**Background**

A cooperative of rice growers looks after several hundred flooded fields. In the weeks after planting, weeds sprout faster than its members can pull them, and it wants to use less herbicide. Weeds need light, so cloudy water holds them back. The cooperative needs a solar-powered raft that roams a field by itself and keeps the mud stirred up. It will run the rafts and repair them in its own workshop.

**Goals**

- Roam a mapped field unattended by satellite positioning, and stir the bed as it goes.
- Work in water 50 to 110 mm deep. The working depth is set in the field without tools, in steps of 10 mm or less.
- Make at least 0.2 m/s in calm, and hold its place against 4 m/s of wind at deck height.
- Run for 8 hours on stored energy alone.
- Survive striking a stone, and keep working after grounding on soft mud.
- Come apart with common hand tools for washing and for replacing worn parts.

**Constraints**

- 500 rafts a year.
- At most 1500 x 1000 mm in plan, to fit the cooperative's trucks, and at most 20 kg, carried by two people along narrow banks.
- 55 W of solar power and a 14.4 V supply. It must also charge from the cooperative's 24 V DC mains adapters.
- Enclosures to IP67, in mud, rain and full sun, with air up to 30 °C.
- Whatever stands out must take a knock of 100 N; 50 N is enough for the satellite antenna and its mounting.
- Seedlings must not be snagged or cut.
- A light cover may be added later. Leave fixing points for it.

# The design

**Shallow water decides how to stir**

The raft must push itself and cloud the water in as little as 50 mm. A propeller that stays under there is less than 50 mm across and stirs one spot. A pump jet needs a strainer, which mud and straw will block. I choose two long screws lying fore and aft, 76 mm across with a pitch of 90 mm and 360 mm of flight each. They still work partly out of the water, and they stir along their whole length.

One screw is left-handed and one right-handed, 312 mm apart. A difference in speed steers, so there is no rudder.

At 500 rpm the wash is 0.75 m/s. Through the ring between hub and tip (0.00295 m²) that gives 1000 x 0.00295 x 0.75² = 1.66 N a screw, or 3.3 N for both when fully sunk. Wind of 4 m/s on about 0.1 m² pushes with 1 N. When the screws are half out, 1.66 N is left for both, which still holds the raft if little is lost to slip. Thrust grows with the square of the pitch: six turns of 60 mm in place of these four would leave 1.66 x (60 / 90)² = 0.74 N, and the raft would drift. The thrust is to be proved by a pull test. Torque in mud may grow with the pitch, from 0.77 N m at 60 mm to 0.77 x 90 / 60 = 1.2 N m, so the motors are rated to bring 1.27 N m to each screw.

**A ring that floats, in two equal halves**

Two hulls of 1500 x 200 mm would sit 33 mm deep at the 20 kg limit and need cross-beams. A ring round the drive has about 0.8 m² and sits 25 mm deep at that mass. It is also its own frame.

The ring measures 1300 x 900 x 70 mm. Moulded whole it needs a mould of that size, so I split it across the middle into identical halves, one turned round. Two flush aluminium plates join them with eight M5 screws each.

The halves are rotationally moulded HDPE with 3 mm walls, which suits 1000 large hollow pieces a year. Four dips in the deck, each with a hand slot, are the carrying grips.

**Setting the depth without disturbing the drive**

Hinged screws would change their angle with depth and need a jointed drive. Instead everything but the float is one unit, which slides on four posts. No cable crosses to the float.

Each post has 16 holes, 8 mm apart, and a snap pin holds each corner. The screw tips can stand from 8 mm above the float's underside to 112 mm below it. With the float's draught that is about 12 to 125 mm under the surface.

At the lowest settings the box itself dips into the water. It is sealed, but it adds drag.

Two stainless tubes of 10 x 1.5 mm carry the unit. With about 25 N at each post and 191 mm of overhang, they see 4.8 N m, or 64 MPa. The sleeves on the posts flare 5° each way, so one end can be set at a time, in moves of a few holes.

**Motors in the dry**

A motor in line with each screw would lie under water and take about 100 mm from the screw's length. I put both motors in the box, 96 mm above the screws, and bring the power down by toothed belt: 3 mm pitch, 9 mm wide, 20 teeth on both pulleys.

| Torque at one screw | N m |
|---|---|
| Free water (estimate) | 0.15 |
| 10 mm into soft mud (estimate) | 1.2 |
| Motor, rated | 1.27 |
| Raft's whole weight on the screws: 78 N x 0.5 x 38 mm | 1.5 |
| Motor, peak | 1.9 |
| Clutch slips | 2.2 |
| Gearhead's limit | 3.0 |

The clutch guards the gears when a screw hits a stone. The motor's pulley is squeezed between two bronze linings: 2 faces x 590 N x 0.3 x 6.2 mm = 2.2 N m. The belt then pulls 230 N. A separate block with two bearings takes that pull, so the gearhead carries torque only.

Gearing down to 500 rpm buys this torque and costs thrust.

**Keeping mud out of the shafts**

Each output shaft runs in two 6001 bearings behind two triple-lip seals, with grease between them. The lips run on a hardened sleeve that can be replaced. The rotor's end cap overlaps the case's nose as a first barrier.

The front end turns in a grooved acetal bush, which water lubricates and flushes.

Each rotor is four short moulded segments on a square tube, so one broken flight costs one segment. The flights, posts and clamps are glass-filled polypropylene.

**A box that stays cool enough to charge**

The box is moulded in ASA, which stands sunlight. A folded and welded one would need every seat and boss added separately, 500 times a year.

The 14.4 V, 20 Ah pack lies ahead of the middle, to balance the motors at the stern. It rests on a soft heat-conducting pad on the shaded floor, and sponge shields it from the warm air above. The lid is bright aluminium.

The 55 W panel covers the box. The antenna stands 390 mm behind the middle, 29 mm clear of the panel's edge, so neither covers the other.

**Sheet, castings and turned parts**

Frame plates and rails are laser-cut and bent 5052 aluminium, which needs no dies of its own. The gear cases are gravity die cast in A356 and milled where bearings, seals and joints sit. Shafts and bearing blocks are turned.

Motors, belts, bearings, seals, panel, pack and antenna are bought.

**Leads**

Motor, battery and board leads stay inside the box and end in plugs. The panel's lead has a sealed plug, so the panel lifts off. The antenna's lead enters by a gland at the stern. A sealed socket on the left side takes the 24 V adapter. The main switch feeds the coil of the relay that supplies both motor drivers, so opening it stops the screws.

**Building and repairing it**

Drives are assembled first. The motor drivers go into the box, then the drives are bolted on. The other boards, battery, frame, lid, rotors, rods and panel follow. Last, the unit is lowered over the posts and pinned, and its clamps are tightened on the rods.

For washing, pull four pins and lift the unit off. Two M4 screws free a front hanger and one more frees the rotor.

For a belt, lift the unit off and prop up the box, free the antenna gland and the two rear collars, unscrew the rear plate and slide it about 130 mm back along the rods. Then take off the case cover and slacken the motor's four screws. Its screws into the box have brass inserts, which bear repeated refitting.

**Verdicts**

- **Roaming and stirring:** to be tested in a flooded field.
- **Plan size:** met, 1300 x 900 mm.
- **Mass:** estimated at 16 kg; to be weighed.
- **Water depth:** met on sizes, with about 125 mm of reach and 8 mm steps, by pins alone. Draught is to be checked afloat.
- **Speed and wind:** holding against the wind isn't shown. The 1.66 N against 1 N of wind with the screws half out leaves out slip, and a wash 22% slower would use up the margin. A pitch of 60 mm would give about 0.26 m/s in calm, so 0.26 x 90 / 60 = 0.39 m/s is expected against the 0.2 asked; to be tested. Thrust is the main weakness until the pull test is done; if it shows less than 1 N with the screws half out, they need more pitch and the motors more torque.
- **Eight hours on stored energy:** a pitch of 60 mm would draw an estimated 25 W. The longer one takes about 0.05 N m more a screw, or 2 x 0.05 x 52 / 0.7 = 7 W. 288 Wh at 32 W gives 9 hours in free water with a new pack; to be tested, as the raft must not draw more than 288 / 8 = 36 W. Long work in mud shortens it: at 1.2 N m the screws draw 2 x 1.2 x 52 / 0.7 = 178 W, which empties the pack in 1.6 hours. If the mean draw at work exceeds 36 W, the pack must grow.
- **Stone and grounding:** on a stone the clutch slips at 2.2 N m, under the gearhead's 3.0, and aground 1.5 N m stays under the motor's peak of 1.9; both are to be tested. In soft mud, an estimated 1.2 against 1.27 rated is too close to call. That torque is to be measured before the motor is released, and a higher one calls for a stronger motor.
- **Solar power, supply and charging:** met in rating, at 55 W, 14.4 V and 24 V. The voltage peaks in the charging circuit are to be measured.
- **IP67 and 30 °C air:** to be tested. The pack is expected to stay near 37 °C, and a charge may start below 41 °C.
- **Knocks:** to be tested at four places. At 100 N the posts see about 47 MPa at their lowest pin hole (its notch effect has yet to be worked out), the gear cases 48 MPa and the hangers 16 MPa. The front plate behind the hangers, the box's wall at the gear cases, the panel's edge and the charger's cap are to be tested. The antenna's shelf sees 78 MPa at 50 N. A slender stay for the later cover, held by the antenna's screws, would bear only 25 N at its tip (139 MPa) and bend at 50 N, so the raft has none.
- **Float fixings:** a knock on a post pulls 15.1 N m / (2 x 70 mm) = 108 N on an insert. A pull test must confirm the moulded bosses.
- **Seedlings:** rim, hangers and skirts are rounded, but the flights turn unguarded, with square edges 2.2 mm thick; to be tested in a planted field. If they cut, they need rounded edges or a guard.
- **Hand-tool repair:** missed in part. Rotors, belts, motors and boards come off with hand tools, but shaft bearings are pressed on and wear sleeves bonded, so they need a press or heat. The clutch needs a torque wrench. I therefore supply spare output shafts with bearings and sleeve fitted, and spare motor blocks with the clutch set, so that the workshop swaps them with screwdriver, hex keys, spanner and circlip pliers, and a spring balance to tension the belt; such a spare costs more than a bearing, and the cooperative must still be asked whether it will do.
- **Cover:** met, with six M5 points. The cover brings its own support over the antenna.
- **Volume:** the processes suit 500 a year; not costed.

design.py (build123d, millimetres) builds the pieces and their assembly, and ends with product, the parts list, where each made piece names the folder of its shop programs. Its other words: bodies: what moves as one, the first standing still; joins: how the copies of a body hold; joints: a tree, each at 0 in the pose drawn; after: joints that move first; holds_by: the pair that keeps a setting, or hand, or load; lifted: off the floor for this move; stops: copies that meet at the end of a range; couples: gears, screws, belts and cables; followers: pushed along until they touch; cables: drawn only; order: each copy with the way it comes from, and how far; show: about six seconds of the product at work; comes_out: pulls right out; limbs: a latch, tab or flap that bends as part of its piece; yearly: how many are made in a year; spec: the ratings, loads, sizes and flows of such a product; drives: what moves each axis; balances: it walks, flies, swims or balances. Part 1 of 4:

FILE: design.py
"""Aigamo Robo: a solar raft whose two screws whirl up mud to keep the weeds down in a rice field."""
import functools
import math

from build123d import *


SIDES = (1, -1)  # left, right; or front, rear
CORNERS = [(1, 1), (-1, 1), (-1, -1), (1, -1)]
UP = (Align.CENTER, Align.CENTER, Align.MIN)
DOWN = (Align.CENTER, Align.CENTER, Align.MAX)
DRAFT, FINE_DRAFT, CHAMFER = 1, 0.6, 0.5
WALL_FILLET, RIB_FILLET = 1.5, 0.9  # inside corners of mouldings
M3_CLEAR, M4_CLOSE, M4_CLEAR, M5_CLEAR = 3.4, 4.2, 4.5, 5.5
CLINCH_M4_HOLE, CLINCH_M5_HOLE = 5.4, 6.4
INSERT_D, INSERT_L, INSERT_HEAD_D, INSERT_HEAD_T, INSERT_BOSS_D = 6.3, 6, 8, 0.8, 10.5  # headed M4 inserts: what is screwed on bears on the brass
FRAME_PILOT, FRAME_BOSS_D, FRAME_CLEAR = 2.8, 7.4, 4.4  # for thread-forming screws 3.5
BOARD_PILOT, BOARD_BOSS_D, BOARD_CLEAR = 2.3, 6.4, 3.2  # for thread-forming screws 2.9

# Float; heights from its bottom
FLOAT_Z = 32
FLOAT_L, FLOAT_W, FLOAT_H, FLOAT_WALL = 1300, 900, 70, 3
RIM_R, CORNER_R, SEAM_R, SEAM_GAP = 33, 80, 40, 1
OPENING = [(SEAM_GAP / 2, 245, SEAM_R), (100, 245, 60), (135, 268, 40), (258, 268, 16), (266, 212, 40), (305, 172, 25)]  # x, y, radius
WELL = [(-20, 298, 0), (275, 298, 30), (345, 320, 30), (492, 320, 25)]  # floor of the sunk deck
WELL_DEPTH, WELL_SLOPE, WELL_EDGE_R = 13, 30, 8
GRIP_X, GRIP_L, GRIP_Y, GRIP_H, GRIP_SLOPE, GRIP_EDGE_R = 242, 196, 356, 46, 28, 15
SLOT_Y, SLOT_L, SLOT_W, SLOT_EDGE_R = 389, 128, 26, 13
FLUTE_X, FLUTE_L, FLUTE_W, FLUTE_DEPTH, FLUTE_PITCH, FLUTES = 480, 220, 26, 8, 165, 5  # stiffen the bottom
TIE_L, TIE_W, TIE_R, TIE_DRAFT = 80, 50, 15, 3  # an open kiss-off under each post ties the deck to the bottom
FLOAT_INSERT_D, FLOAT_INSERT_L, FLOAT_INSERT_PITCH, FLOAT_INSERT_LEAD = 8, 14, 1.25, 2  # self-tapping M5 inserts, screwed in after moulding
FLOAT_PILOT, FLOAT_PILOT_L, DRAIN_D = 6.7, 15.5, 4  # their cored holes are blind, so that the float stays tight
PLUG_X, PLUG_Y, PLUG_WASHER_D, PLUG_WASHER_T = 586, 385, 20, 3
STUD_X, STUD_Y = 520, 195  # screws for the optional hood
JOINT_Y, JOINT_L, JOINT_W, JOINT_T, JOINT_XS, JOINT_PITCH_Y = 370, 220, 72, 3, (40, 100), 48
JOINT_MARGIN, JOINT_SLOPE, JOINT_EDGE_R = 2, 60, 6  # the plate lies flush in a recess

# Height setting
POST_X, POST_Y, POST_D, POST_H, POST_BORE = 417, 243, 16, 151, 6.8
POST_HOLE, POST_HOLES, POST_STEP, POST_FIRST_HOLE = 2.7, 16, 8, 23
FOOT_L, FOOT_W, FOOT_H, FOOT_CORNER_R, FOOT_PITCH_X, FOOT_PITCH_Y = 120, 98, 7, 6, 100, 70
POST_FLANGE_T, POST_ROOT_R, FOOT_DRAIN_W, FOOT_DRAIN_H = 4, 2, 14, 1.5  # the post's flange is the foot's lower layer, and its screws pass through both
FOOT_LEDGE, FOOT_NOTCH_W, FOOT_NOTCH_L, FOOT_SLOT_L, FOOT_SLOT_W = 6, 46, 7, 40, 21
POST_SPIGOT, POST_RIB_T, POST_RIB_TIP, POST_RIB_REACH = 14, 3, 1, 3  # ribs under the flange, which hang in the kiss-off and reach into its rounded mouth
ROD_Z, ROD_D = 198, 10
ROD_WALL, SOCKET_FLOOR, ROD_PLAY, SOCKET_BORE = 1.5, 13, 4, 10.1  # a clamp slides each way on the rod to meet its post
SLEEVE_D, SLEEVE_BORE, SLEEVE_TOP, SLEEVE_BOTTOM, PIN_DROP = 24, 16.3, 7, -19, 6  # heights from the rod
SLEEVE_FLARE, PIN_SINK, PIN_POINT = 5, 0.8, 0.8  # the bore flares both ways from the pin, so that one end of the unit may be set at a time
SOCKET_D, SOCKET_END, COLLAR_L = 17, 45, 14
LUG_W, LUG_T, LUG_DROP = 12, 15, 10
LUG_GRIP, NUT_POCKET, SLIT_W, SLIT_L = 9, 7.2, 1, 18  # the slit shuts as a stop, at about 50 MPa in the ring
PIN_WIRE, PIN_TIP, PIN_LOOP_AT, PIN_LOOP_R, PIN_BEND_R, PIN_WRAP, PIN_LEAD_IN, PIN_PULL = 2.5, 30, 40, 7.5, 6, 28, 6, 46
WELL_Z = FLOAT_Z + FLOAT_H - WELL_DEPTH
DECK_Z = FLOAT_Z + FLOAT_H
ROD_L = 2 * (POST_X - SOCKET_FLOOR - ROD_PLAY)

# Frame; heights from the rods
SHEET_T, BEND_R, SHEET_CORNER_R = 1.5, 1.5, 2
PLATE_T = 2.5  # of both end plates, and their bend radius
FRAME_X, FRAME_Y = 226, 211  # outer faces of end plates and side rails
PLATE_W, PLATE_TOP, PLATE_BOTTOM, PLATE_CORNER_R = 517, 19, -77, 6
EAR_FLANGE, EAR_TOP, EAR_BOTTOM, EAR_HOLE, ROD_HOLE = 13, 5, -70, (232, -43), 10.3
PLATE_WINDOWS, PLATE_WINDOW_TOP, PLATE_WINDOW_BOTTOM, PLATE_WINDOW_R = [(-76, 50), (0, 80), (76, 50)], -6, -62, 9  # middle, width
PLATE_ROWS, GAUGE_ROW, GAUGE_HOLE = (1, -31, -68), -11, 4
TAB_SCREW_Y, INNER_RIB_Y, OUTER_RIB_Y, NOTCH_GAP, NOTCH_MOUTH_R = 197, 60, 116, 1, 10
RAIL_TOP, RAIL_KNEE, SKIRT_ANGLE, SKIRT_L, SKIRT_END, SKIRT_CORNER_R = 19, -60, 26, 50, 217, 25
RAIL_TAB_W, RAIL_TAB_ROOT = 22, -52
RAIL_WINDOWS, RAIL_WINDOW_TOP, RAIL_WINDOW_BOTTOM = [(-179, 48), (-59, 100), (59, 100), (179, 48)], -13, -43
RAIL_SCREW_X, RAIL_ROWS, KNEE_ROW = 141, (-26, -44), RAIL_KNEE + 4  # the heads of the lowest row reach the bend
RAIL_SCREWS, KNEE_SCREWS = [[(k * RAIL_SCREW_X, h) for k in (-1, 0, 1) for h in rows] for rows in (RAIL_ROWS, [KNEE_ROW])]
PANEL_L, PANEL_W, PANEL_T, PANEL_UNDER = 670, 525, 3, 22
PANEL_RAIL_L, PANEL_RAIL_LEG, PANEL_RAIL_SEAT, PANEL_SCREW = 440, 18, 25, 11
PANEL_RAIL_HOLE, PANEL_RAIL_HOLES, PANEL_RAIL_PITCH = 3.2, 5, 94
JUNCTION_X, JUNCTION = 300, (40, 50, 12)  # under the panel
SHELF_L, SHELF_W, SHELF_T, SHELF_TOP, SHELF_SCREW_Y, SHELF_SCREW_H = 194, 70, 3, 1.5, 28, 12
ANTENNA_X, ANTENNA_W, ANTENNA_T, ANTENNA_FOOT, ANTENNA_PITCH, ANTENNA_LEAD_Y, ANTENNA_LEAD_HOLE = -390, 52, 12, 7, 24, -19, 8
PLATE_SCREWS = [(s * OUTER_RIB_Y, h) for s in SIDES for h in PLATE_ROWS] + [(s * INNER_RIB_Y, PLATE_ROWS[0]) for s in SIDES]
TAB_SCREWS = [(s * TAB_SCREW_Y, h) for s in SIDES for h in PLATE_ROWS]
SHELF_SCREWS = [(s * SHELF_SCREW_Y, SHELF_SCREW_H) for s in SIDES]
SHELF_Z = ROD_Z + SHELF_TOP - SHELF_T

# Screws
SCREW_Y, SCREW_Z, SCREW_D, SCREW_PITCH, SEGMENTS = 156, 38, 76, 90, 4
HUB_D, HUB_BORE, HUB_WALL, FLIGHT_ROOT, FLIGHT_TIP = 45, 39, 2.5, 3.8, 2.2  # hollow hub
FLIGHT_LEAN, FLIGHT_OVERRUN = 2.5, 15  # both ends of a flight stop at one leaning plane, on which the mould shuts
TUBE_W, TUBE_WALL, TUBE_PLAY, TUBE_LEAD_IN = 15, 1.5, 0.3, 0.6
KEY_W, KEY_T, KEY_H, KEY_PLAY = 4, 1.2, 2, 0.3  # a lug and a notch, so that segments close up only where their flights meet
STACK_GAP, STACK_WASHER_D, STACK_WASHER_T = 4, 44, 6  # sponge presses the segments together and takes up 1.5 either way
CAP_L, CAP_SKIRT, CROSS_AT, CAP_HOLE = 14, 8, 7, 7.5  # an M4 screw across each end of the tube; its head holds the cap
TUBE_L = SEGMENTS * SCREW_PITCH + STACK_GAP + 2 * CAP_L

# Drive; depths forward from the gear case's joint face
CASE_X, CASE_T, CASE_WEB_T, CASE_DRAFT = -217, 6, 5, 2
CASE_W = 36  # the flanges stand out beside the cover's dome, to take an O-ring
BELT_PITCH, BELT_W, BELT_TEETH, PULLEY_TEETH = 3, 9, 84, 20  # 3GT
CENTRES = (BELT_TEETH - PULLEY_TEETH) * BELT_PITCH / 2
CASE_HEAD_D, CASE_FOOT_D, CASE_STEP, NOSE_D, NOSE_L, NOSE_BORE = 51, 44, 64, 37, 39, 16
SPIGOT_D, SPIGOT_FACE, POCKET_W, POCKET_DEPTH, TENSION = 38.6, 8, 35, 3.5, 1  # the motor slides by TENSION each way
PILOT_SLOT_W, BOLT_SLOT_W, SEAL_CHAMFER = 22.1, 3.2, 0.3
CASE_BOLT_R, CASE_BOLT_ANGLES, CASE_EAR_D = 28.5, (-20, 50, 130, 200), 11
COVER_W, COVER_H, COVER_CORNER_R, COVER_EDGE_R = 31, 28, 4, 2.5
COVER_WALL, COVER_FLANGE_T, COVER_HEAD_D, COVER_FOOT_D, CAST_FILLET = 3, 3.5, 48, 42, 1.5
COVER_EAR_D, COVER_EAR_DROP, COVER_EAR_R, COVER_EAR_ANGLES = 9, 25, 27, (15, 165)  # one ear under the foot, two beside the head
WAIST_EAR_X, WAIST_EAR_Y = 25, 36  # and two at the waist, under the level of the deck
TRACK_HEAD_D, TRACK_FOOT_D, TRACK_W, TRACK_BLEND = 42.6, 35, 30, 8  # the line on which the cover's O-ring lies
COVER_CORD, COVER_GROOVE_W, COVER_GROOVE_DEPTH = 2, 2.7, 1.5
BEARING_BORE, BEARING_D, BEARING_W, BEARING_AT, BEARING_FIT = 12, 28, 8, 3.5, 0.01  # 6001 on an m5 seat
BORE_GROOVE_D, BORE_GROOVE_W, BORE_CLIP_T = 29.4, 1.3, 1.2  # DIN 472 28
SHAFT_GROOVE_D, SHAFT_GROOVE_W, SHAFT_CLIP_T = 11.5, 1.1, 1  # DIN 471 12
SEAL_BORE, SEAL_D, SEAL_W, SEAL_AT = 15, 26, 7, 22.5
SHOULDER_D, SHOULDER_L, WEAR_SLEEVE_L, BOND_GAP, STUB_D, STUB_L = 14.6, 2.5, 18, 0.04, 11.7, 30
PULLEY_AT, PULLEY_BORE, PULLEY_HUB_D, PULLEY_HUB_L, PULLEY_FACE, PULLEY_FLANGE_D, PULLEY_FLANGE_T = -0.5, 8, 16, 7.5, 10.3, 22, 1.2
SHAFT_FLAT, FLAT_END, SHAFT_TAIL, LIP_LEAD, SET_SCREW_D = 3, -11, -21, (0.7, 2), 4
MOTOR_D, MOTOR_L, MOTOR_GEAR_L, MOTOR_PILOT_D, MOTOR_PILOT_L, MOTOR_PCD, MOTOR_SHAFT_L = 36, 98, 33, 22, 2.5, 28, 20
BLOCK_L, BLOCK_MOUTH, BLOCK_PILOT_PLAY, BLOCK_RECESS, ACCESS_D, ACCESS_ANGLES = 25, 19, 0.04, 3, 5, (45, 135)  # the block's bearings take the belt's pull off the gearhead
INPUT_BEARING_D, INPUT_BEARING_W, INPUT_BEARING_AT, INPUT_COLLAR_D, INPUT_COLLAR_L = 21, 5, 9, 14.4, 8.5  # 6801 on an m5 seat
RING_GROOVE_D, RING_GROOVE_W, RING_T, RING_W = 21.8, 1.1, 1, 1.75  # snap ring SB 21, which has no lugs to touch the inner ring
INPUT_TAIL, INPUT_END, INPUT_PLAY, INPUT_THREAD_L, COUPLING_L, COUPLING_DRILL, LEAD_IN = -22, 28, 0.04, 6.5, 15.5, 7.8, 0.3  # M8 x 1 on the tail
CLUTCH_D, CLUTCH_BORE, CLUTCH_PLATE_T, CLUTCH_PLAY, LINING_T = 16, 8.2, 2, 0.05, 1  # the motor's pulley slips between two linings at 2.2 N m
DISC_T, DISC_H, DISC_SET = 0.9, 1.25, 0.15  # DIN 2093 A 16: two in series press with 590 N
JOURNAL_L, JOURNAL_IN, JOURNAL_CHAMFER = 49, 26, 1
BUSH_D, BUSH_L, BUSH_SPIGOT_D, BUSH_SPIGOT_L, BUSH_BORE, BUSH_SCREW_R, FLUSH_W, FLUSH_R = 35, 8, 18, 10, 12, 13, 3, 7.2
HANGER_W, HANGER_FLANGE, HANGER_T, HANGER_TOP, HANGER_BOTTOM, HANGER_CORNER_R, HANGER_SCREWS = 40, 24, 2, 148, -21, 12, (94, 138)
SHOULDER_AT = BEARING_AT + 2 * BEARING_W
SLEEVE_AT = SHOULDER_AT + SHOULDER_L
TUBE_AT = SLEEVE_AT + WEAR_SLEEVE_L
STACK_AT = TUBE_AT + CAP_L + STACK_GAP
SHAFT_END = TUBE_AT + STUB_L
HANGER_AT = FRAME_X - CASE_X
MOTOR_Z = SCREW_Z + CENTRES
COVER_TOP = CENTRES + TENSION + COVER_W / 2
PULLEY_L = PULLEY_HUB_L + 2 * PULLEY_FLANGE_T + PULLEY_FACE
BELT_AT = PULLEY_AT - PULLEY_FLANGE_T - PULLEY_FACE / 2
MOTOR_AT = SPIGOT_FACE + BLOCK_L
INPUT_COLLAR_AT = INPUT_BEARING_AT + INPUT_BEARING_W
INPUT_BEARINGS = (INPUT_BEARING_AT, INPUT_COLLAR_AT + INPUT_COLLAR_L)
COUPLING_AT = INPUT_COLLAR_AT + INPUT_COLLAR_L / 2
RING_AT = INPUT_BEARINGS[1] + INPUT_BEARING_W
CLUTCH_HALF = PULLEY_FACE / 2 + LINING_T + CLUTCH_PLATE_T
CLUTCH_SHOULDER = BELT_AT + CLUTCH_HALF
DISCS_AT = BELT_AT - CLUTCH_HALF - DISC_H + DISC_SET  # where their rims meet
CASE_BOLTS = [(CASE_BOLT_R * math.cos(math.radians(a)), CASE_BOLT_R * math.sin(math.radians(a))) for a in CASE_BOLT_ANGLES]
COVER_EARS = [(0, -COVER_EAR_DROP)] + [(COVER_EAR_R * math.cos(math.radians(a)), CENTRES + COVER_EAR_R * math.sin(math.radians(a))) for a in COVER_EAR_ANGLES]
COVER_SCREWS = COVER_EARS + [(s * WAIST_EAR_X, WAIST_EAR_Y) for s in SIDES]
MOTOR_BOLTS = [(s * MOTOR_PCD / 2, 0) for s in SIDES] + [(0, s * MOTOR_PCD / 2) for s in SIDES]  # clear of the belt's runs

# Box; heights from its bottom
TUB_Z, TUB_L, TUB_W, TUB_H, TUB_WALL, TUB_CORNER_R, TUB_BILGE_R = 90, 411, 384, 121, 3, 25, 22
FLANGE_W, FLANGE_T, FLANGE_FALL = 13.5, 4, 0.4
CORD_D, GROOVE_W, GROOVE_DEPTH, GROOVE_OUT, GROOVE_R = 4, 4.4, 2.6, 0.7, 0.6
LID_T, LID_SCREW_OUT, LID_SCREW_PITCH = 2, 8.2, 136  # bright sheet, which turns back the panel's heat
RIB_T, END_RIB_X, SIDE_RIB_Y, SIDE_RIB_XS, SIDE_RIB_BOTTOM = 2.2, 218, 204, (-RAIL_SCREW_X, -28, 0, RAIL_SCREW_X), 44
FLOOR_RIB_YS, FLOOR_RIB_L, FLOOR_RIB_H, SPRUE_PAD_D = (30, 90), 356, 4, 6.4
PORT_D, PORT_PAD_D, PORT_RING_D, PORT_CORD, PORT_PAD_L = 39, 50, 42, 2, 24
GLAND_Y, GLAND_Z, GLAND_HOLE, FITTING_WASHER_T = 21, 77, 12.2, 1
CONTROLS_Z, SWITCH_X, SWITCH_HOLE, LAMP_XS, LAMP_HOLE, BEZEL_GAP = 82, -170, 16.2, (-66, -84), 8.2, 0.8
CHARGE_X, CHARGE_Z, CHARGE_CAP_D, CHARGE_CAP_L, CHARGE_CAP_FLUTES = 26, 80, 26, 18, 12
CHARGE_BOSS_D, CHARGE_BOSS_L, CHARGE_HOLE, CHARGE_FLAT = 19, 14, 12.4, 5.3  # the boss stands the cap 16 proud of the rail; a flat keeps the socket from turning
FLOOR_BOSS_H = 12  # keeps the boards off the floor
BATTERY_X, BATTERY, BATTERY_R, TRAY_H = 100, (145, 170, 46), 4, 18
COOLING_T = 2  # the pack gives its heat through this pad to the tub's floor, which is shaded and splashed
JACKET_T, JACKET_LAYERS, TRAY_NIP, STRAP_NIP, LEAD_HOLE = 12, 4, 1, 3.5, 14  # sponge keeps the box's warm air off the pack; the strap presses it with about 100 N
STRAP_W, STRAP_FOOT, STRAP_PLAY = 30, 22, 15
CONTROL_X, CONTROL_L, CONTROL_W, CONTROL_H, CONTROL_WALL, CONTROL_FLANGE = -55, 118, 216, 44, 2, 9  # inner box
CONTROL_FEET, CONTROL_POST_H, CONTROL_LID_T, CONTROL_LID_NOTCH = (30, 70), 9, 2, (32, 98)
BOARD_T, BOARD_MARGIN = 1.6, 4
POWER_BOARD, POWER_Y = (100, 100), 48
CONTROL_BOARD, CONTROL_Y = (100, 80), -58
DRIVER_BOARD, DRIVER_X, DRIVER_Y = (90, 56), -22, 148
POWER_PLUGS = {"battery": (42, -26), "panel": (42, 0), "charger": (42, 26), "left": (-42, 31), "right": (-42, 12), "switch": (-42, -9), "link": (-42, -28)}
CONTROL_PLUGS = {"link": (-42, 16), "antenna": (-42, -18), "lamps": (42, 20), "left": (42, 0), "right": (42, -20)}
DRIVER_PLUGS = {"phases": (-34, -10), "hall": (-34, 10), "supply": (36, -10), "signal": (36, 10)}
STRAP_SCREW_Y = BATTERY[1] / 2 + STRAP_PLAY + 14
BOSS_TOP = TUB_WALL + FLOOR_BOSS_H
BATTERY_TOP = TUB_WALL + COOLING_T + BATTERY[2]
STRAP_Z = BATTERY_TOP + JACKET_T - STRAP_NIP
BATTERY_LEAD = (JACKET_T - BATTERY[0] / 2, POWER_Y + POWER_PLUGS["battery"][1])
CONTROL_BOARDS_Z = TUB_Z + BOSS_TOP + CONTROL_WALL + CONTROL_POST_H
LID_CORNER_IN = TUB_CORNER_R - (TUB_CORNER_R + LID_SCREW_OUT) * math.cos(math.radians(45))
LID_SCREWS = [(i * x, k * y) for i, k in CORNERS for x, y in
              ((LID_SCREW_PITCH / 2, TUB_W / 2 + LID_SCREW_OUT), (TUB_L / 2 - LID_CORNER_IN, TUB_W / 2 - LID_CORNER_IN), (TUB_L / 2 + LID_SCREW_OUT, LID_SCREW_PITCH / 2))]
CONTROL_LID_SCREWS = [(i * (CONTROL_L / 2 + 5), k * (CONTROL_W / 2 - 4)) for i, k in CORNERS]

JOINT_SCREWS = [(x, k * JOINT_PITCH_Y / 2) for x in JOINT_XS for k in SIDES]
FOOT_SCREWS = [(i * FOOT_PITCH_X / 2, k * FOOT_PITCH_Y / 2) for i, k in CORNERS]
FLOAT_INSERTS = [(x, s * JOINT_Y + y, FLOAT_H - JOINT_T) for s in SIDES for x, y in JOINT_SCREWS]
FLOAT_INSERTS += [(POST_X + x, s * POST_Y + y, FLOAT_H - WELL_DEPTH) for s in SIDES for x, y in FOOT_SCREWS]
FLOAT_INSERTS += [(STUD_X, s * STUD_Y, FLOAT_H) for s in SIDES]
FLOAT_VENTS = [(PLUG_X, s * PLUG_Y, FLOAT_H) for s in SIDES]  # these two holes are drilled through: the cap plug breathes, the wing plug drains


def tan(degrees):
    return math.tan(math.radians(degrees))


def facing(at, z_dir, x_dir):
    return Plane(at, x_dir=x_dir, z_dir=z_dir).location


def outward(place):
    return tuple((place * Pos(0, 0, 1)).position - place.position)


def inward(place):
    return tuple(-Vector(outward(place)))


def board_holes(size, x=0, y=0):
    return [(x + i * (size[0] / 2 - BOARD_MARGIN), y + k * (size[1] / 2 - BOARD_MARGIN)) for i, k in CORNERS]


def rounded_polygon(corners):
    """A face through corners (x, y, radius)."""
    with BuildSketch(mode=Mode.PRIVATE) as outline:
        Polygon(*[c[:2] for c in corners], align=None)
        for x, y, radius in corners:
            if radius:
                fillet(outline.vertices().sort_by_distance((x, y, 0))[0], radius)
    face = outline.sketch_local.face()
    return face if face.normal_at().Z > 0 else -face


def rounded_rectangle(length, width, radius):
    return rounded_polygon([(i * length / 2, k * width / 2, radius) for i, k in CORNERS])


def mirrored(corners):
    return corners + [(x, -y, radius) for x, y, radius in corners[::-1]]


def grown(face, by):
    return Face(face.outer_wire().offset_2d(by)) if by else face


def tapered(face, z0, z1, draft=DRAFT):
    """The face carried from z0 to z1, narrowing by the draft."""
    face = Pos(0, 0, z0) * face
    return Solid.extrude_taper(face if (face.normal_at().Z > 0) == (z1 > z0) else -face, (0, 0, z1 - z0), draft)


def turned(profile):
    """A solid of revolution about z from points (radius, z)."""
    with BuildPart(mode=Mode.PRIVATE) as solid:
        with BuildSketch(Plane.XZ):
            Polygon(*profile, align=None)
        revolve(axis=Axis.Z)
    return solid.part


def peg(d, z0, z1, draft=DRAFT):
    """A boss or core pin of diameter d at z1, which widens toward its root at z0."""
    return turned([(0, z0), (d / 2 + abs(z1 - z0) * tan(draft), z0), (d / 2, z1), (0, z1)])


def hexagon(across, z0, z1):
    return Solid.extrude(Face(Wire.make_polygon([Vector(across / math.sqrt(3), 0, z0).rotate(Axis.Z, 60 * k) for k in range(6)])), (0, 0, z1 - z0))


def bent_section(points, thickness, radius):
    """The section of a bent sheet, whose face on the right of its run has its corners at points."""
    run = [Vector(*p) for p in points]
    ways = [(b - a).normalized() for a, b in zip(run, run[1:])]
    left = [Vector(-w.Y, w.X) for w in ways]
    shifts = [left[0], *[(a + b) / (1 + a.dot(b)) for a, b in zip(left, left[1:])], left[-1]]
    turns = [0, *[a.cross(b).Z for a, b in zip(ways, ways[1:])], 0]
    near = [(p.X, p.Y, t and radius + thickness * (t > 0)) for p, t in zip(run, turns)]
    far = [(p.X + s.X * thickness, p.Y + s.Y * thickness, t and radius + thickness * (t < 0)) for p, s, t in zip(run, shifts, turns)]
    return rounded_polygon(near + far[::-1])


# ---------------------------------------------------------------- float

def dent(floor, depth, slope, radius, wall):
    """A hollow with sloping sides and a rounded floor on z = 0, enlarged all round by wall."""
    with BuildPart(mode=Mode.PRIVATE) as tool:
        add(tapered(grown(floor, wall * tan(45 - slope / 2)), -wall, depth + wall + 6, -slope))
        fillet(tool.faces().sort_by(Axis.Z)[0].edges(), radius + wall)
    return tool.part


def insert_pocket(wall):
    """The cored hole for an insert, or with wall the rounded boss that grows round it."""
    r, tip, root, taper = FLOAT_PILOT / 2 + wall, -FLOAT_PILOT_L - wall, wall / 2, FLOAT_PILOT_L * tan(FINE_DRAFT)
    mouth = [(r, -wall, root), (r + wall, -wall, 0), (r + wall, 0, 0)] if wall else [(r, -CHAMFER, 0), (r + CHAMFER, 0, 0)]
    side = [(r - taper, tip, CHAMFER + wall), *mouth]
    with BuildPart(mode=Mode.PRIVATE) as pocket:
        revolve(Plane.XZ * rounded_polygon([(0, 0, 0), (0, tip, 0), *side]), axis=Axis.Z)
    return pocket.part


def tie_core(wall):
    """The hole through a kiss-off, narrowest at the mould's parting, enlarged all round by wall."""
    waist = rounded_rectangle(TIE_L + 2 * wall, TIE_W + 2 * wall, TIE_R + wall)
    with BuildPart(mode=Mode.PRIVATE) as core:
        add([tapered(waist, FLOAT_H / 2, end, -TIE_DRAFT) for end in (-1, FLOAT_H)])
    return core.part


@functools.cache
def float_skin(wall=0):
    """The outside of a float half, or with wall the air inside it."""
    plan = rounded_polygon(mirrored([(FLOAT_L / 2, FLOAT_W / 2, CORNER_R), (SEAM_GAP / 2, FLOAT_W / 2, SEAM_R)] + OPENING))
    well = dent(rounded_polygon(mirrored(WELL)), WELL_DEPTH, WELL_SLOPE, 6, wall)
    grip = dent(rounded_rectangle(GRIP_L, GRIP_L, 16), FLOAT_H - GRIP_H, GRIP_SLOPE, 8, wall)
    flute = dent(rounded_rectangle(FLUTE_L, FLUTE_W, 12), FLUTE_DEPTH, 45, 6, wall)
    recess = dent(rounded_rectangle(JOINT_L + 2 * JOINT_MARGIN, JOINT_W + 2 * JOINT_MARGIN, 7), JOINT_T, JOINT_SLOPE, JOINT_EDGE_R, wall)
    tie = tie_core(wall)
    with BuildPart(mode=Mode.PRIVATE) as skin:
        extrude(Pos(0, 0, wall) * grown(plan, -wall), amount=FLOAT_H - 2 * wall, dir=(0, 0, 1))
        fillet(skin.edges().filter_by(Plane.XY), RIM_R - wall)
        add(Pos(0, 0, FLOAT_H - WELL_DEPTH) * well, mode=Mode.SUBTRACT)
        fillet(skin.edges(Select.NEW), WELL_EDGE_R - wall)
        for side in SIDES:
            add(Pos(GRIP_X, side * (GRIP_Y + GRIP_L / 2), GRIP_H) * grip, mode=Mode.SUBTRACT)
            fillet(skin.edges(Select.NEW), GRIP_EDGE_R - wall)
            with BuildSketch(Plane.XY.offset(-1)):
                with Locations((GRIP_X, side * SLOT_Y)):
                    RectangleRounded(SLOT_L + 2 * wall, SLOT_W + 2 * wall, 10 + wall)
            extrude(amount=FLOAT_H, mode=Mode.SUBTRACT)
            fillet(skin.edges(Select.NEW), SLOT_EDGE_R - wall)
            add(Pos(0, side * JOINT_Y, FLOAT_H - JOINT_T) * recess, mode=Mode.SUBTRACT)
            fillet(skin.edges(Select.NEW), JOINT_EDGE_R - wall)
            add(Pos(POST_X, side * POST_Y) * tie, mode=Mode.SUBTRACT)
            fillet(skin.edges(Select.NEW), WELL_EDGE_R - wall)
        with Locations(Location((FLUTE_X, 0, FLUTE_DEPTH), (180, 0, 0))):
            with GridLocations(1, FLUTE_PITCH, 1, FLUTES):
                add(flute, mode=Mode.SUBTRACT)
        fillet(skin.edges(Select.NEW), WELL_EDGE_R - wall)
        with Locations(*FLOAT_INSERTS, *FLOAT_VENTS):
            add(insert_pocket(wall), mode=Mode.SUBTRACT)
    return skin.part


def make_float_half():
    outside, air = float_skin(), float_skin(FLOAT_WALL)
    with BuildPart() as half:
        add(outside)
        add(air, mode=Mode.SUBTRACT)
        with Locations(*FLOAT_VENTS):
            Cylinder(DRAIN_D / 2, FLOAT_PILOT_L + 2 * FLOAT_WALL, align=DOWN, mode=Mode.SUBTRACT)
    return half.part


def make_joint_plate():
    with BuildPart() as plate:
        with BuildSketch():
            RectangleRounded(JOINT_L, JOINT_W, 5)
            with Locations(*[(s * x, y) for s in SIDES for x, y in JOINT_SCREWS]):
                Circle(M5_CLEAR / 2 + 0.5, mode=Mode.SUBTRACT)  # oversize for the float's shrinkage
            Circle(CLINCH_M5_HOLE / 2, mode=Mode.SUBTRACT)
        extrude(amount=JOINT_T)
    return plate.part


def flange_roof(reach=FOOT_L / 2 + 1):
    """What lies under the top of the post's flange, which falls away from the parting on both sides."""
    eave = POST_FLANGE_T - reach * tan(FINE_DRAFT)
    with BuildPart(mode=Mode.PRIVATE) as roof:
        with BuildSketch(Plane.YZ):
            Polygon((-reach, 0), (reach, 0), (reach, eave), (0, POST_FLANGE_T), (-reach, eave), align=None)
        extrude(amount=reach, both=True)
    return roof.part


def foot_plan(width, notch_l=0):
    """The outline of flange or foot, whose ends fall away from the post's parting; with notch_l, notched at both ends."""
    def end(y):
        return FOOT_L / 2 - y * tan(FINE_DRAFT)
    notch = [(end(0) - notch_l, FOOT_NOTCH_W / 2, 1), (end(FOOT_NOTCH_W / 2), FOOT_NOTCH_W / 2, 1)] if notch_l else [(end(0), 0, 0)]
    quarter = notch + [(end(width / 2), width / 2, FOOT_CORNER_R - (FOOT_W - width) / 4)]
    half = quarter + [(-x, y, radius) for x, y, radius in quarter[::-1]]
    return rounded_polygon(half + [(x, -y, radius) for x, y, radius in half[::-1] if y])


def pin_hole(d):
    """The hole for a snap pin along y through a round of diameter d, countersunk at both mouths."""
    half = [(POST_HOLE / 2, d / 2 - PIN_SINK), (POST_HOLE / 2 + PIN_SINK + CHAMFER, d / 2 + CHAMFER), (0, d / 2 + CHAMFER)]
    return Plane.XZ * turned([(r, -z) for r, z in half[::-1]] + half)


def foot_drains():
    """A notch under the middle of each side of the flange, which runs in to the kiss-off."""
    notches = [tapered(rounded_rectangle(outer - inner - 2 * WELL_EDGE_R, FOOT_DRAIN_W, 0), 0, FOOT_DRAIN_H, 5) for outer, inner in ((FOOT_L, TIE_L), (FOOT_W, TIE_W))]
    return [Rot(0, 0, 90 * k) * Pos((FOOT_L, FOOT_W)[k % 2] / 2, 0) * notches[k % 2] for k in range(4)]


def post_rib(length):
    """A rib along x under the flange, deepest at the spigot."""
    tip = length / 2 + POST_RIB_REACH
    half = [(tip, 0, 0), (tip - 0.5, -POST_RIB_TIP, 0), (POST_D / 2 - 2, -POST_SPIGOT, 0)]
    side = Plane.XZ.offset(-POST_RIB_T) * rounded_polygon(half + [(-x, z, 0) for x, z, radius in half[::-1]])
    return Solid.extrude(side, (0, -2 * POST_RIB_T, 0)) & tapered(rounded_rectangle(2 * length, POST_RIB_T, 0), 0, -POST_SPIGOT, FINE_DRAFT)


def flange_hole():
    return peg(M5_CLEAR + 0.5, 0, POST_FLANGE_T, 2)


def post_cores():
    return [peg(POST_BORE, end, (POST_H - POST_SPIGOT) / 2) for end in (-POST_SPIGOT, POST_H)]


def make_post():
    roof, plan, hole, drains, cores = flange_roof(), foot_plan(FOOT_W), pin_hole(POST_D), foot_drains(), post_cores()
    ribs = [post_rib(TIE_L), Rot(0, 0, 90) * post_rib(TIE_W)]
    with BuildPart() as post:
        add(roof)
        extrude(plan, amount=POST_FLANGE_T + 1, mode=Mode.INTERSECT)
        Cylinder(POST_D / 2, POST_H, align=UP)
        fillet(post.edges(Select.NEW), POST_ROOT_R)
        chamfer(post.edges().group_by(Axis.Z)[-1], 0.8)
        add(peg(POST_D - 1, 0, -POST_SPIGOT))
        add(ribs)
        fillet(post.faces().filter_by(Plane.XY).sort_by(SortBy.AREA)[-1].inner_wires()[0].edges(), RIB_FILLET)
        add(cores + drains, mode=Mode.SUBTRACT)
        with Locations(*[(0, 0, POST_FIRST_HOLE + k * POST_STEP) for k in range(POST_HOLES)]):
            add(hole, mode=Mode.SUBTRACT)
        with Locations(*FOOT_SCREWS):
            add(flange_hole(), mode=Mode.SUBTRACT)
    return post.part


def make_post_foot():
    """A plate that lies on the post's flange, and spreads the load of the screws."""
    roof, plate = flange_roof(), tapered(foot_plan(FOOT_W - 2 * FOOT_LEDGE, FOOT_NOTCH_L), POST_FLANGE_T - 1, FOOT_H, 3)
    with BuildPart() as foot:
        add(plate)
        add(roof, mode=Mode.SUBTRACT)
        with BuildSketch(Plane.XY.offset(POST_FLANGE_T - 1)):
            SlotOverall(FOOT_SLOT_L, FOOT_SLOT_W)
        extrude(amount=FOOT_H, taper=-2, mode=Mode.SUBTRACT)
        with Locations(*FOOT_SCREWS):
            add(peg(M5_CLEAR, FOOT_H, 0, 2), mode=Mode.SUBTRACT)
    return foot.part


def pinch_sleeve(x0, x1, screw_x):
    """A sleeve round the rod from x0 to x1, with the lug for its pinch screw underneath. The nut lies in either of two pockets."""
    ear = rounded_polygon([(-LUG_W / 2, -3, 0), (-LUG_W / 2, -LUG_DROP - LUG_W / 2, LUG_W / 2 - 0.5), (LUG_W / 2, -LUG_DROP - LUG_W / 2, LUG_W / 2 - 0.5), (LUG_W / 2, -3, 0)])
    with BuildPart(mode=Mode.PRIVATE) as sleeve:
        with BuildSketch(Plane.YZ.offset(x0)):
            Circle(SOCKET_D / 2)
        extrude(amount=x1 - x0)
        add([Plane.XZ * Pos(screw_x, 0) * tapered(ear, 0, side * LUG_T / 2, 2 * DRAFT) for side in SIDES])
        add([Plane.XZ * Pos(screw_x, -LUG_DROP) * hexagon(NUT_POCKET, side * LUG_GRIP / 2, side * LUG_T) for side in SIDES], mode=Mode.SUBTRACT)
        with BuildSketch(Plane.XZ):
            with Locations((screw_x, -LUG_DROP)):
                Circle(M4_CLEAR / 2)
        extrude(amount=LUG_GRIP, both=True, mode=Mode.SUBTRACT)
    return sleeve.part


def rod_seat(floor, mouth, slit):
    """The bore for the rod from x = floor to its mouth, and the slit under it."""
    r, gape = SOCKET_BORE / 2, SLIT_W / 2 + slit * tan(FINE_DRAFT)
    with BuildPart(mode=Mode.PRIVATE) as seat:
        add(Plane.YZ * turned([(0, floor), (r, floor), (r, mouth - 0.6), (r + 0.6, mouth), (0, mouth)]))
        with BuildSketch(Plane.XY):
            Polygon((mouth, -gape), (mouth, gape), (mouth - slit, SLIT_W / 2), (mouth - slit, -SLIT_W / 2), align=None)
        extrude(amount=LUG_DROP + LUG_W, dir=(0, 0, -1))
    return seat.part


def sleeve_core(end):
    """Half of the sleeve's bore, from its waist at the pin to the chamfered end."""
    way = math.copysign(0.6, end)
    mouth = SLEEVE_BORE / 2 + abs(end - way + PIN_DROP) * tan(SLEEVE_FLARE)
    return turned([(0, -PIN_DROP), (SLEEVE_BORE / 2, -PIN_DROP), (mouth, end - way), (mouth + 0.6, end), (SLEEVE_D / 2, end), (SLEEVE_D / 2, end + 50 * way), (0, end + 50 * way)])


def make_cross_clamp():
    with BuildPart() as clamp:
        add(pinch_sleeve(SLEEVE_BORE / 2 + 1, SOCKET_END, SOCKET_END - COLLAR_L / 2))
        with Locations((0, 0, SLEEVE_BOTTOM)):
            Cylinder(SLEEVE_D / 2, SLEEVE_TOP - SLEEVE_BOTTOM, align=UP)
        add([sleeve_core(end) for end in (SLEEVE_TOP, SLEEVE_BOTTOM)], mode=Mode.SUBTRACT)
        add(rod_seat(SOCKET_FLOOR, SOCKET_END, SLIT_L), mode=Mode.SUBTRACT)
        add(Pos(0, 0, -PIN_DROP) * pin_hole(SLEEVE_D), mode=Mode.SUBTRACT)
    return clamp.part


def make_rod_collar():
    with BuildPart() as collar:
        add(pinch_sleeve(0, COLLAR_L, COLLAR_L / 2))
        add(rod_seat(0, COLLAR_L, COLLAR_L), mode=Mode.SUBTRACT)
    return collar.part


def pin_path():
    """The snap pin's wire from its tip: lengths, and bends as (radius, degrees to the left)."""
    grip = (SLEEVE_D + PIN_WIRE) / 2
    span = Vector(0, grip + PIN_BEND_R).rotate(Axis.Z, PIN_WRAP) - Vector(-PIN_LOOP_AT, PIN_LOOP_R)
    fall = math.degrees(math.asin((PIN_LOOP_R + PIN_BEND_R) / span.length) - math.atan2(span.Y, span.X))
    run = math.sqrt(span.length**2 - (PIN_LOOP_R + PIN_BEND_R) ** 2)
    return [PIN_TIP + PIN_LOOP_AT, (PIN_LOOP_R, -180 - fall), run, (PIN_BEND_R, fall + PIN_WRAP), (grip, -2 * PIN_WRAP), (PIN_BEND_R, 2 * PIN_WRAP), PIN_LEAD_IN]


def make_snap_pin():
    """Its straight leg lies on the x axis, the loop toward -x; the waved leg grips the clamp's sleeve."""
    at, way = Vector(PIN_TIP, 0), Vector(-1, 0)
    with BuildPart() as pin:
        with BuildLine() as wire:
            for move in pin_path():
                stretch = JernArc(at, way, *move) if isinstance(move, tuple) else Line(at, at + way * move)
                at, way = stretch @ 1, stretch % 1
        with BuildSketch(Plane((PIN_TIP, 0, 0), z_dir=(-1, 0, 0))):
            Circle(PIN_WIRE / 2)
        sweep(path=wire.wire())
        chamfer(pin.faces().filter_by(GeomType.PLANE).edges(), PIN_POINT)
    return pin.part


def make_rod():
    with BuildPart() as rod:
        with BuildSketch(Plane.YZ):
            Circle(ROD_D / 2)
            Circle(ROD_D / 2 - ROD_WALL, mode=Mode.SUBTRACT)
        extrude(amount=ROD_L / 2, both=True)
    return rod.part


# ---------------------------------------------------------------- frame: x along the sheet, y up from the rods, z inward

SKIRT_HEM = Vector(RAIL_KNEE, 0) + Vector(-SKIRT_L, 0).rotate(Axis.Z, -SKIRT_ANGLE)
STRAP_LEG, STRAP_DROP = BATTERY[1] / 2 + STRAP_PLAY, BOSS_TOP - STRAP_Z
EAR_SECTION = [(PLATE_W / 2 - 2 * PLATE_T - 1, 0), (PLATE_W / 2, 0), (PLATE_W / 2, EAR_FLANGE)]
RAIL_SECTION = [(SKIRT_HEM.X, SKIRT_HEM.Y), (RAIL_KNEE, 0), (RAIL_TOP, 0)]
RAIL_END_SECTION = [(SKIRT_END - 1, 0), (FRAME_X - PLATE_T, 0), (FRAME_X - PLATE_T, SHEET_T + BEND_R + 1)]
PANEL_RAIL_SECTION = [(PANEL_UNDER - PANEL_RAIL_LEG, 0), (PANEL_UNDER, 0), (PANEL_UNDER, PANEL_RAIL_SEAT)]
SHELF_SECTION = [(0, ROD_Z + PLATE_TOP - SHELF_Z), (0, 0), (SHELF_L, 0)]
STRAP_SECTION = [(-STRAP_LEG - STRAP_FOOT, STRAP_DROP), (-STRAP_LEG, STRAP_DROP), (-STRAP_LEG, 0), (STRAP_LEG, 0), (STRAP_LEG, STRAP_DROP), (STRAP_LEG + STRAP_FOOT, STRAP_DROP)]
HANGER_SECTION = [(-HANGER_W / 2, HANGER_FLANGE), (-HANGER_W / 2, 0), (HANGER_W / 2, 0), (HANGER_W / 2, HANGER_FLANGE)]


def end_plate_face(rear):
    """The flat of an end plate between its two flanges."""
    with BuildSketch(mode=Mode.PRIVATE) as face:
        with Locations((0, (PLATE_TOP + PLATE_BOTTOM) / 2)):
            RectangleRounded(PLATE_W - 4 * PLATE_T, PLATE_TOP - PLATE_BOTTOM, PLATE_CORNER_R)
        for middle, width in PLATE_WINDOWS:
            with Locations((middle, (PLATE_WINDOW_TOP + PLATE_WINDOW_BOTTOM) / 2)):
                RectangleRounded(width, PLATE_WINDOW_TOP - PLATE_WINDOW_BOTTOM, PLATE_WINDOW_R, mode=Mode.SUBTRACT)
        holes = [(ROD_HOLE, [(s * POST_Y, 0) for s in SIDES]), (M4_CLEAR if rear else FRAME_CLEAR, PLATE_SCREWS), (M4_CLEAR, TAB_SCREWS)]
        holes.append((GAUGE_HOLE, [(s * x, y) for s in SIDES for x, y in (EAR_HOLE, (TAB_SCREW_Y, GAUGE_ROW), (OUTER_RIB_Y, GAUGE_ROW))]))
        if rear:
            holes.append((CLINCH_M4_HOLE, SHELF_SCREWS))
            width = COVER_W + 2 * NOTCH_GAP
            with Locations(*[(s * SCREW_Y, SCREW_Z - ROD_Z) for s in SIDES]):  # notches round the case covers
                RectangleRounded(width, 2 * (COVER_TOP + NOTCH_GAP), COVER_CORNER_R + NOTCH_GAP, mode=Mode.SUBTRACT)
            fillet(face.vertices().filter_by(lambda v: abs(abs(abs(v.X) - SCREW_Y) - width / 2) < 0.01 and v.Y < PLATE_BOTTOM + 0.01), NOTCH_MOUTH_R)
        else:
            holes.append((CLINCH_M4_HOLE, [(s * SCREW_Y, SCREW_Z + h - ROD_Z) for s in SIDES for h in HANGER_SCREWS]))
        for d, places in holes:
            with Locations(*places):
                Circle(d / 2, mode=Mode.SUBTRACT)
    return face.sketch_local


def end_plate(rear):
    face, ear = end_plate_face(rear), bent_section(EAR_SECTION, PLATE_T, PLATE_T)
    with BuildPart() as plate:
        extrude(Plane.XZ.offset(-EAR_TOP) * ear, amount=EAR_TOP - EAR_BOTTOM, dir=(0, -1, 0))
        fillet(plate.edges().group_by(Axis.Z)[-1].filter_by(Axis.X), SHEET_CORNER_R)
        mirror(about=Plane.YZ)
        extrude(face, amount=PLATE_T)
    return plate.part


def make_rear_plate():
    return end_plate(True)


def make_front_plate():
    return end_plate(False)


def rail_openings():
    with BuildSketch(mode=Mode.PRIVATE) as openings:
        for middle, width in RAIL_WINDOWS:
            with Locations((middle, (RAIL_WINDOW_TOP + RAIL_WINDOW_BOTTOM) / 2)):
                RectangleRounded(width, RAIL_WINDOW_TOP - RAIL_WINDOW_BOTTOM, 2)
        with Locations(*RAIL_SCREWS):
            Circle(M3_CLEAR / 2)
        with Locations(*[(s * RAIL_SCREW_X, PANEL_SCREW) for s in SIDES]):
            Circle(CLINCH_M4_HOLE / 2)
    return openings.sketch_local


def rail_tab():
    """The flat of the tab at a rail's end, x inward from the rail's outer face; it hangs down beside the skirt."""
    root, neck = SHEET_T + BEND_R, FRAME_Y - TAB_SCREW_Y - 7
    with BuildSketch(mode=Mode.PRIVATE) as tab:
        add(rounded_polygon([(root, RAIL_TOP, 0), (root, RAIL_TAB_ROOT, 0), (neck, RAIL_TAB_ROOT, 2), (neck, PLATE_BOTTOM + 2, 2), (RAIL_TAB_W, PLATE_BOTTOM + 2, 2), (RAIL_TAB_W, RAIL_TOP, 2)]))
        with Locations(*[(FRAME_Y - TAB_SCREW_Y, h) for h in PLATE_ROWS]):
            Circle(CLINCH_M4_HOLE / 2, mode=Mode.SUBTRACT)
    return tab.sketch_local


def make_side_rail():
    section, corner = bent_section(RAIL_SECTION, SHEET_T, BEND_R), bent_section(RAIL_END_SECTION, SHEET_T, BEND_R)
    tab, openings = rail_tab(), rail_openings()
    with BuildPart() as rail:
        extrude(Plane.YZ * section, amount=SKIRT_END, dir=(1, 0, 0))
        fillet(rail.edges().group_by(Axis.X)[-1].sort_by(Axis.Y)[0], SKIRT_CORNER_R)
        extrude(Plane.XZ.offset(-RAIL_TOP) * corner, amount=RAIL_TOP - RAIL_TAB_ROOT, dir=(0, -1, 0))
        extrude(Plane((FRAME_X - PLATE_T, 0, 0), x_dir=(0, 0, 1), z_dir=(-1, 0, 0)) * tab, amount=SHEET_T)
        mirror(about=Plane.YZ)
        extrude(openings, amount=SHEET_T, mode=Mode.SUBTRACT)
        with Locations(*KNEE_SCREWS):
            Cylinder(M3_CLEAR / 2, SHEET_T, align=UP, mode=Mode.SUBTRACT)
    return rail.part

def panel_rail_holes():
    with BuildSketch(mode=Mode.PRIVATE) as holes:
        with Locations((0, PANEL_SCREW)):
            with GridLocations(2 * RAIL_SCREW_X, 1, 2, 1):
                Circle(M4_CLEAR / 2)
            with GridLocations(PANEL_RAIL_PITCH, 1, PANEL_RAIL_HOLES, 1):
                Circle(PANEL_RAIL_HOLE / 2)
    return holes.sketch_local


def make_panel_rail():
    """Here z points outward."""
    section, holes = bent_section(PANEL_RAIL_SECTION, SHEET_T, BEND_R), panel_rail_holes()
    with BuildPart() as rail:
        extrude(Plane.YZ * section, amount=PANEL_RAIL_L / 2, both=True)
        fillet(rail.edges().group_by(Axis.Z)[-1].filter_by(Axis.Y) + rail.edges().group_by(Axis.Y)[0].filter_by(Axis.Z), SHEET_CORNER_R)
        extrude(holes, amount=SHEET_T, mode=Mode.SUBTRACT)
    return rail.part


def antenna_holes():
    with BuildSketch(mode=Mode.PRIVATE) as holes:
        with Locations((-ANTENNA_X - FRAME_X, 0)):
            with GridLocations(ANTENNA_PITCH, 1, 2, 1):
                Circle(M3_CLEAR / 2)
            with Locations((0, -ANTENNA_LEAD_Y)):
                Circle(ANTENNA_LEAD_HOLE / 2)
    return holes.sketch_local


def make_antenna_shelf():
    """x runs aft from the rear plate; the underside lies on z = 0."""
    holes, section = antenna_holes(), bent_section(SHELF_SECTION, SHELF_T, SHELF_T)
    with BuildPart() as shelf:
        extrude(Plane.XZ * section, amount=SHELF_W / 2, both=True)
        fillet(shelf.edges().group_by(Axis.Z)[-1].filter_by(Axis.X) + shelf.edges().group_by(Axis.X)[-1].filter_by(Axis.Z), SHELF_T)
        extrude(holes, amount=SHELF_T, mode=Mode.SUBTRACT)
        with BuildSketch(Plane.YZ):
            with Locations(*[(y, ROD_Z + h - SHELF_Z) for y, h in SHELF_SCREWS]):
                Circle(M4_CLEAR / 2)
        extrude(amount=SHELF_T, mode=Mode.SUBTRACT)
    return shelf.part


# ---------------------------------------------------------------- box

def tub_plan(out=0):
    """The tub's outline at its rim, moved outward by out."""
    return rounded_rectangle(TUB_L + 2 * out, TUB_W + 2 * out, TUB_CORNER_R + out)


@functools.cache
def tub_body(wall=0):
    with BuildPart(mode=Mode.PRIVATE) as body:
        add(tapered(tub_plan(-wall), TUB_H, wall))
        fillet(body.faces().sort_by(Axis.Z)[0].edges(), TUB_BILGE_R - wall)
    return body.part


def tub_flange():
    under = TUB_H - FLANGE_T
    with BuildPart(mode=Mode.PRIVATE) as flange:
        loft([Pos(0, 0, under - FLANGE_FALL) * tub_plan(-1), Pos(0, 0, under) * tub_plan(FLANGE_W - 0.1), Pos(0, 0, TUB_H) * tub_plan(FLANGE_W)], ruled=True)
    return flange.part


def lid_groove():
    """The seat of the lid's cord, with a rounded floor."""
    outer, inner = [tapered(tub_plan(GROOVE_OUT + side * GROOVE_W / 2), TUB_H, TUB_H - GROOVE_DEPTH, 2 * side) for side in SIDES]
    with BuildPart(mode=Mode.PRIVATE) as groove:
        add(outer)
        add(inner, mode=Mode.SUBTRACT)
        fillet(groove.faces().sort_by(Axis.Z)[0].edges(), GROOVE_R)
    return groove.part


def on_wall(way, along, height):
    """A place on the outside of the leaning wall that faces way: z stands square to the wall."""
    way = Vector(way)
    reach = (TUB_L if way.X else TUB_W) / 2 - (TUB_H - height) * tan(DRAFT)
    across = Vector(abs(way.Y), abs(way.X), 0)
    return facing(way * reach + across * along + Vector(0, 0, height), way - Vector(0, 0, tan(DRAFT)), across)


GLAND_PLACE = on_wall((-1, 0, 0), -GLAND_Y, GLAND_Z)
PANEL_PLACE, VENT_PLACE = [on_wall((1, 0, 0), s * GLAND_Y, GLAND_Z) for s in SIDES]
CHARGE_PLACE = on_wall((0, 1, 0), CHARGE_X, CHARGE_Z)
CHARGE_SEAT = CHARGE_PLACE * Pos(0, 0, CHARGE_BOSS_L)
SWITCH_PLACE = on_wall((0, 1, 0), SWITCH_X, CONTROLS_Z)
LAMP_PLACES = [on_wall((0, 1, 0), x, CONTROLS_Z) for x in LAMP_XS]
M12_PLACES = [GLAND_PLACE, PANEL_PLACE, VENT_PLACE]
WALL_HOLES = [(p, GLAND_HOLE) for p in M12_PLACES] + [(SWITCH_PLACE, SWITCH_HOLE)] + [(p, LAMP_HOLE) for p in LAMP_PLACES]
FRONT_BOSSES, REAR_BOSSES = [[facing((s * (FRAME_X - PLATE_T), y, ROD_Z - TUB_Z + h), (s, 0, 0), (0, 1, 0)) for y, h in PLATE_SCREWS] for s in SIDES]
SIDE_BOSSES = [facing((x, s * (FRAME_Y - SHEET_T), ROD_Z - TUB_Z + h), (0, s, 0), (1, 0, 0)) for s in SIDES for x, h in RAIL_SCREWS + KNEE_SCREWS]
PORTS = [facing((CASE_X + CASE_T, s * SCREW_Y, MOTOR_Z - TUB_Z), (-1, 0, 0), (0, -1, 0)) for s in SIDES]
DRIVER_SCREWS = [p for s in SIDES for p in board_holes(DRIVER_BOARD, DRIVER_X, s * DRIVER_Y)]
CONTROL_FOOT_SCREWS = [(i * CONTROL_FEET[0], k * CONTROL_FEET[1]) for i, k in CORNERS]
CONTROL_BOARD_SCREWS = board_holes(POWER_BOARD, 0, POWER_Y) + board_holes(CONTROL_BOARD, 0, CONTROL_Y)


def wall_rib(profile, root):
    """An upright rib with the outline profile (x, z, radius), thinning along x from its root."""
    xs = [p[0] for p in profile]
    half = [(x, RIB_T / 2 + (root - x) * tan(FINE_DRAFT), 0) for x in (min(xs) - 1, max(xs) + 1)]
    return Solid.extrude(Plane.XZ.offset(-RIB_T) * rounded_polygon(profile), (0, -2 * RIB_T, 0)) & Solid.extrude(rounded_polygon(mirrored(half)), (0, 0, TUB_H))


def case_head(d, ear_d):
    """The round seat of a gear case with its four ears."""
    with BuildSketch(mode=Mode.PRIVATE) as head:
        Circle(d / 2)
        with Locations(*CASE_BOLTS):
            Circle(ear_d / 2)
    return head.sketch_local


def blended(sketch, radius):
    """The sketch with its inside corners rounded."""
    return Face(sketch.face().outer_wire().offset_2d(radius).offset_2d(-radius)).clean()


def charge_hole():
    """The flatted hole through the charging socket's boss."""
    half = (CHARGE_BOSS_L + TUB_WALL) / 2
    with BuildSketch(mode=Mode.PRIVATE) as hole:
        Circle(CHARGE_HOLE / 2)
        with Locations((CHARGE_FLAT + 0.1, 0)):
            Rectangle(CHARGE_HOLE, CHARGE_HOLE, align=(Align.MIN, Align.CENTER), mode=Mode.SUBTRACT)
    return facing((CHARGE_SEAT * Pos(0, 0, -half)).position, (0, 1, 0), (1, 0, 0)) * tapered(hole.sketch_local.face(), -half - 1, half + 1, -FINE_DRAFT)


def insert_seat(depth):
    """The hole for a headed insert, whose head lies flush with z = 0."""
    return turned([(0, 0), (INSERT_HEAD_D / 2, 0), (INSERT_HEAD_D / 2, -INSERT_HEAD_T), (INSERT_D / 2, -INSERT_HEAD_T), (INSERT_D / 2, -depth), (0, -depth)])


def battery_plan(out=0):
    return rounded_rectangle(BATTERY[0] + 2 * out, BATTERY[1] + 2 * out, BATTERY_R + out)
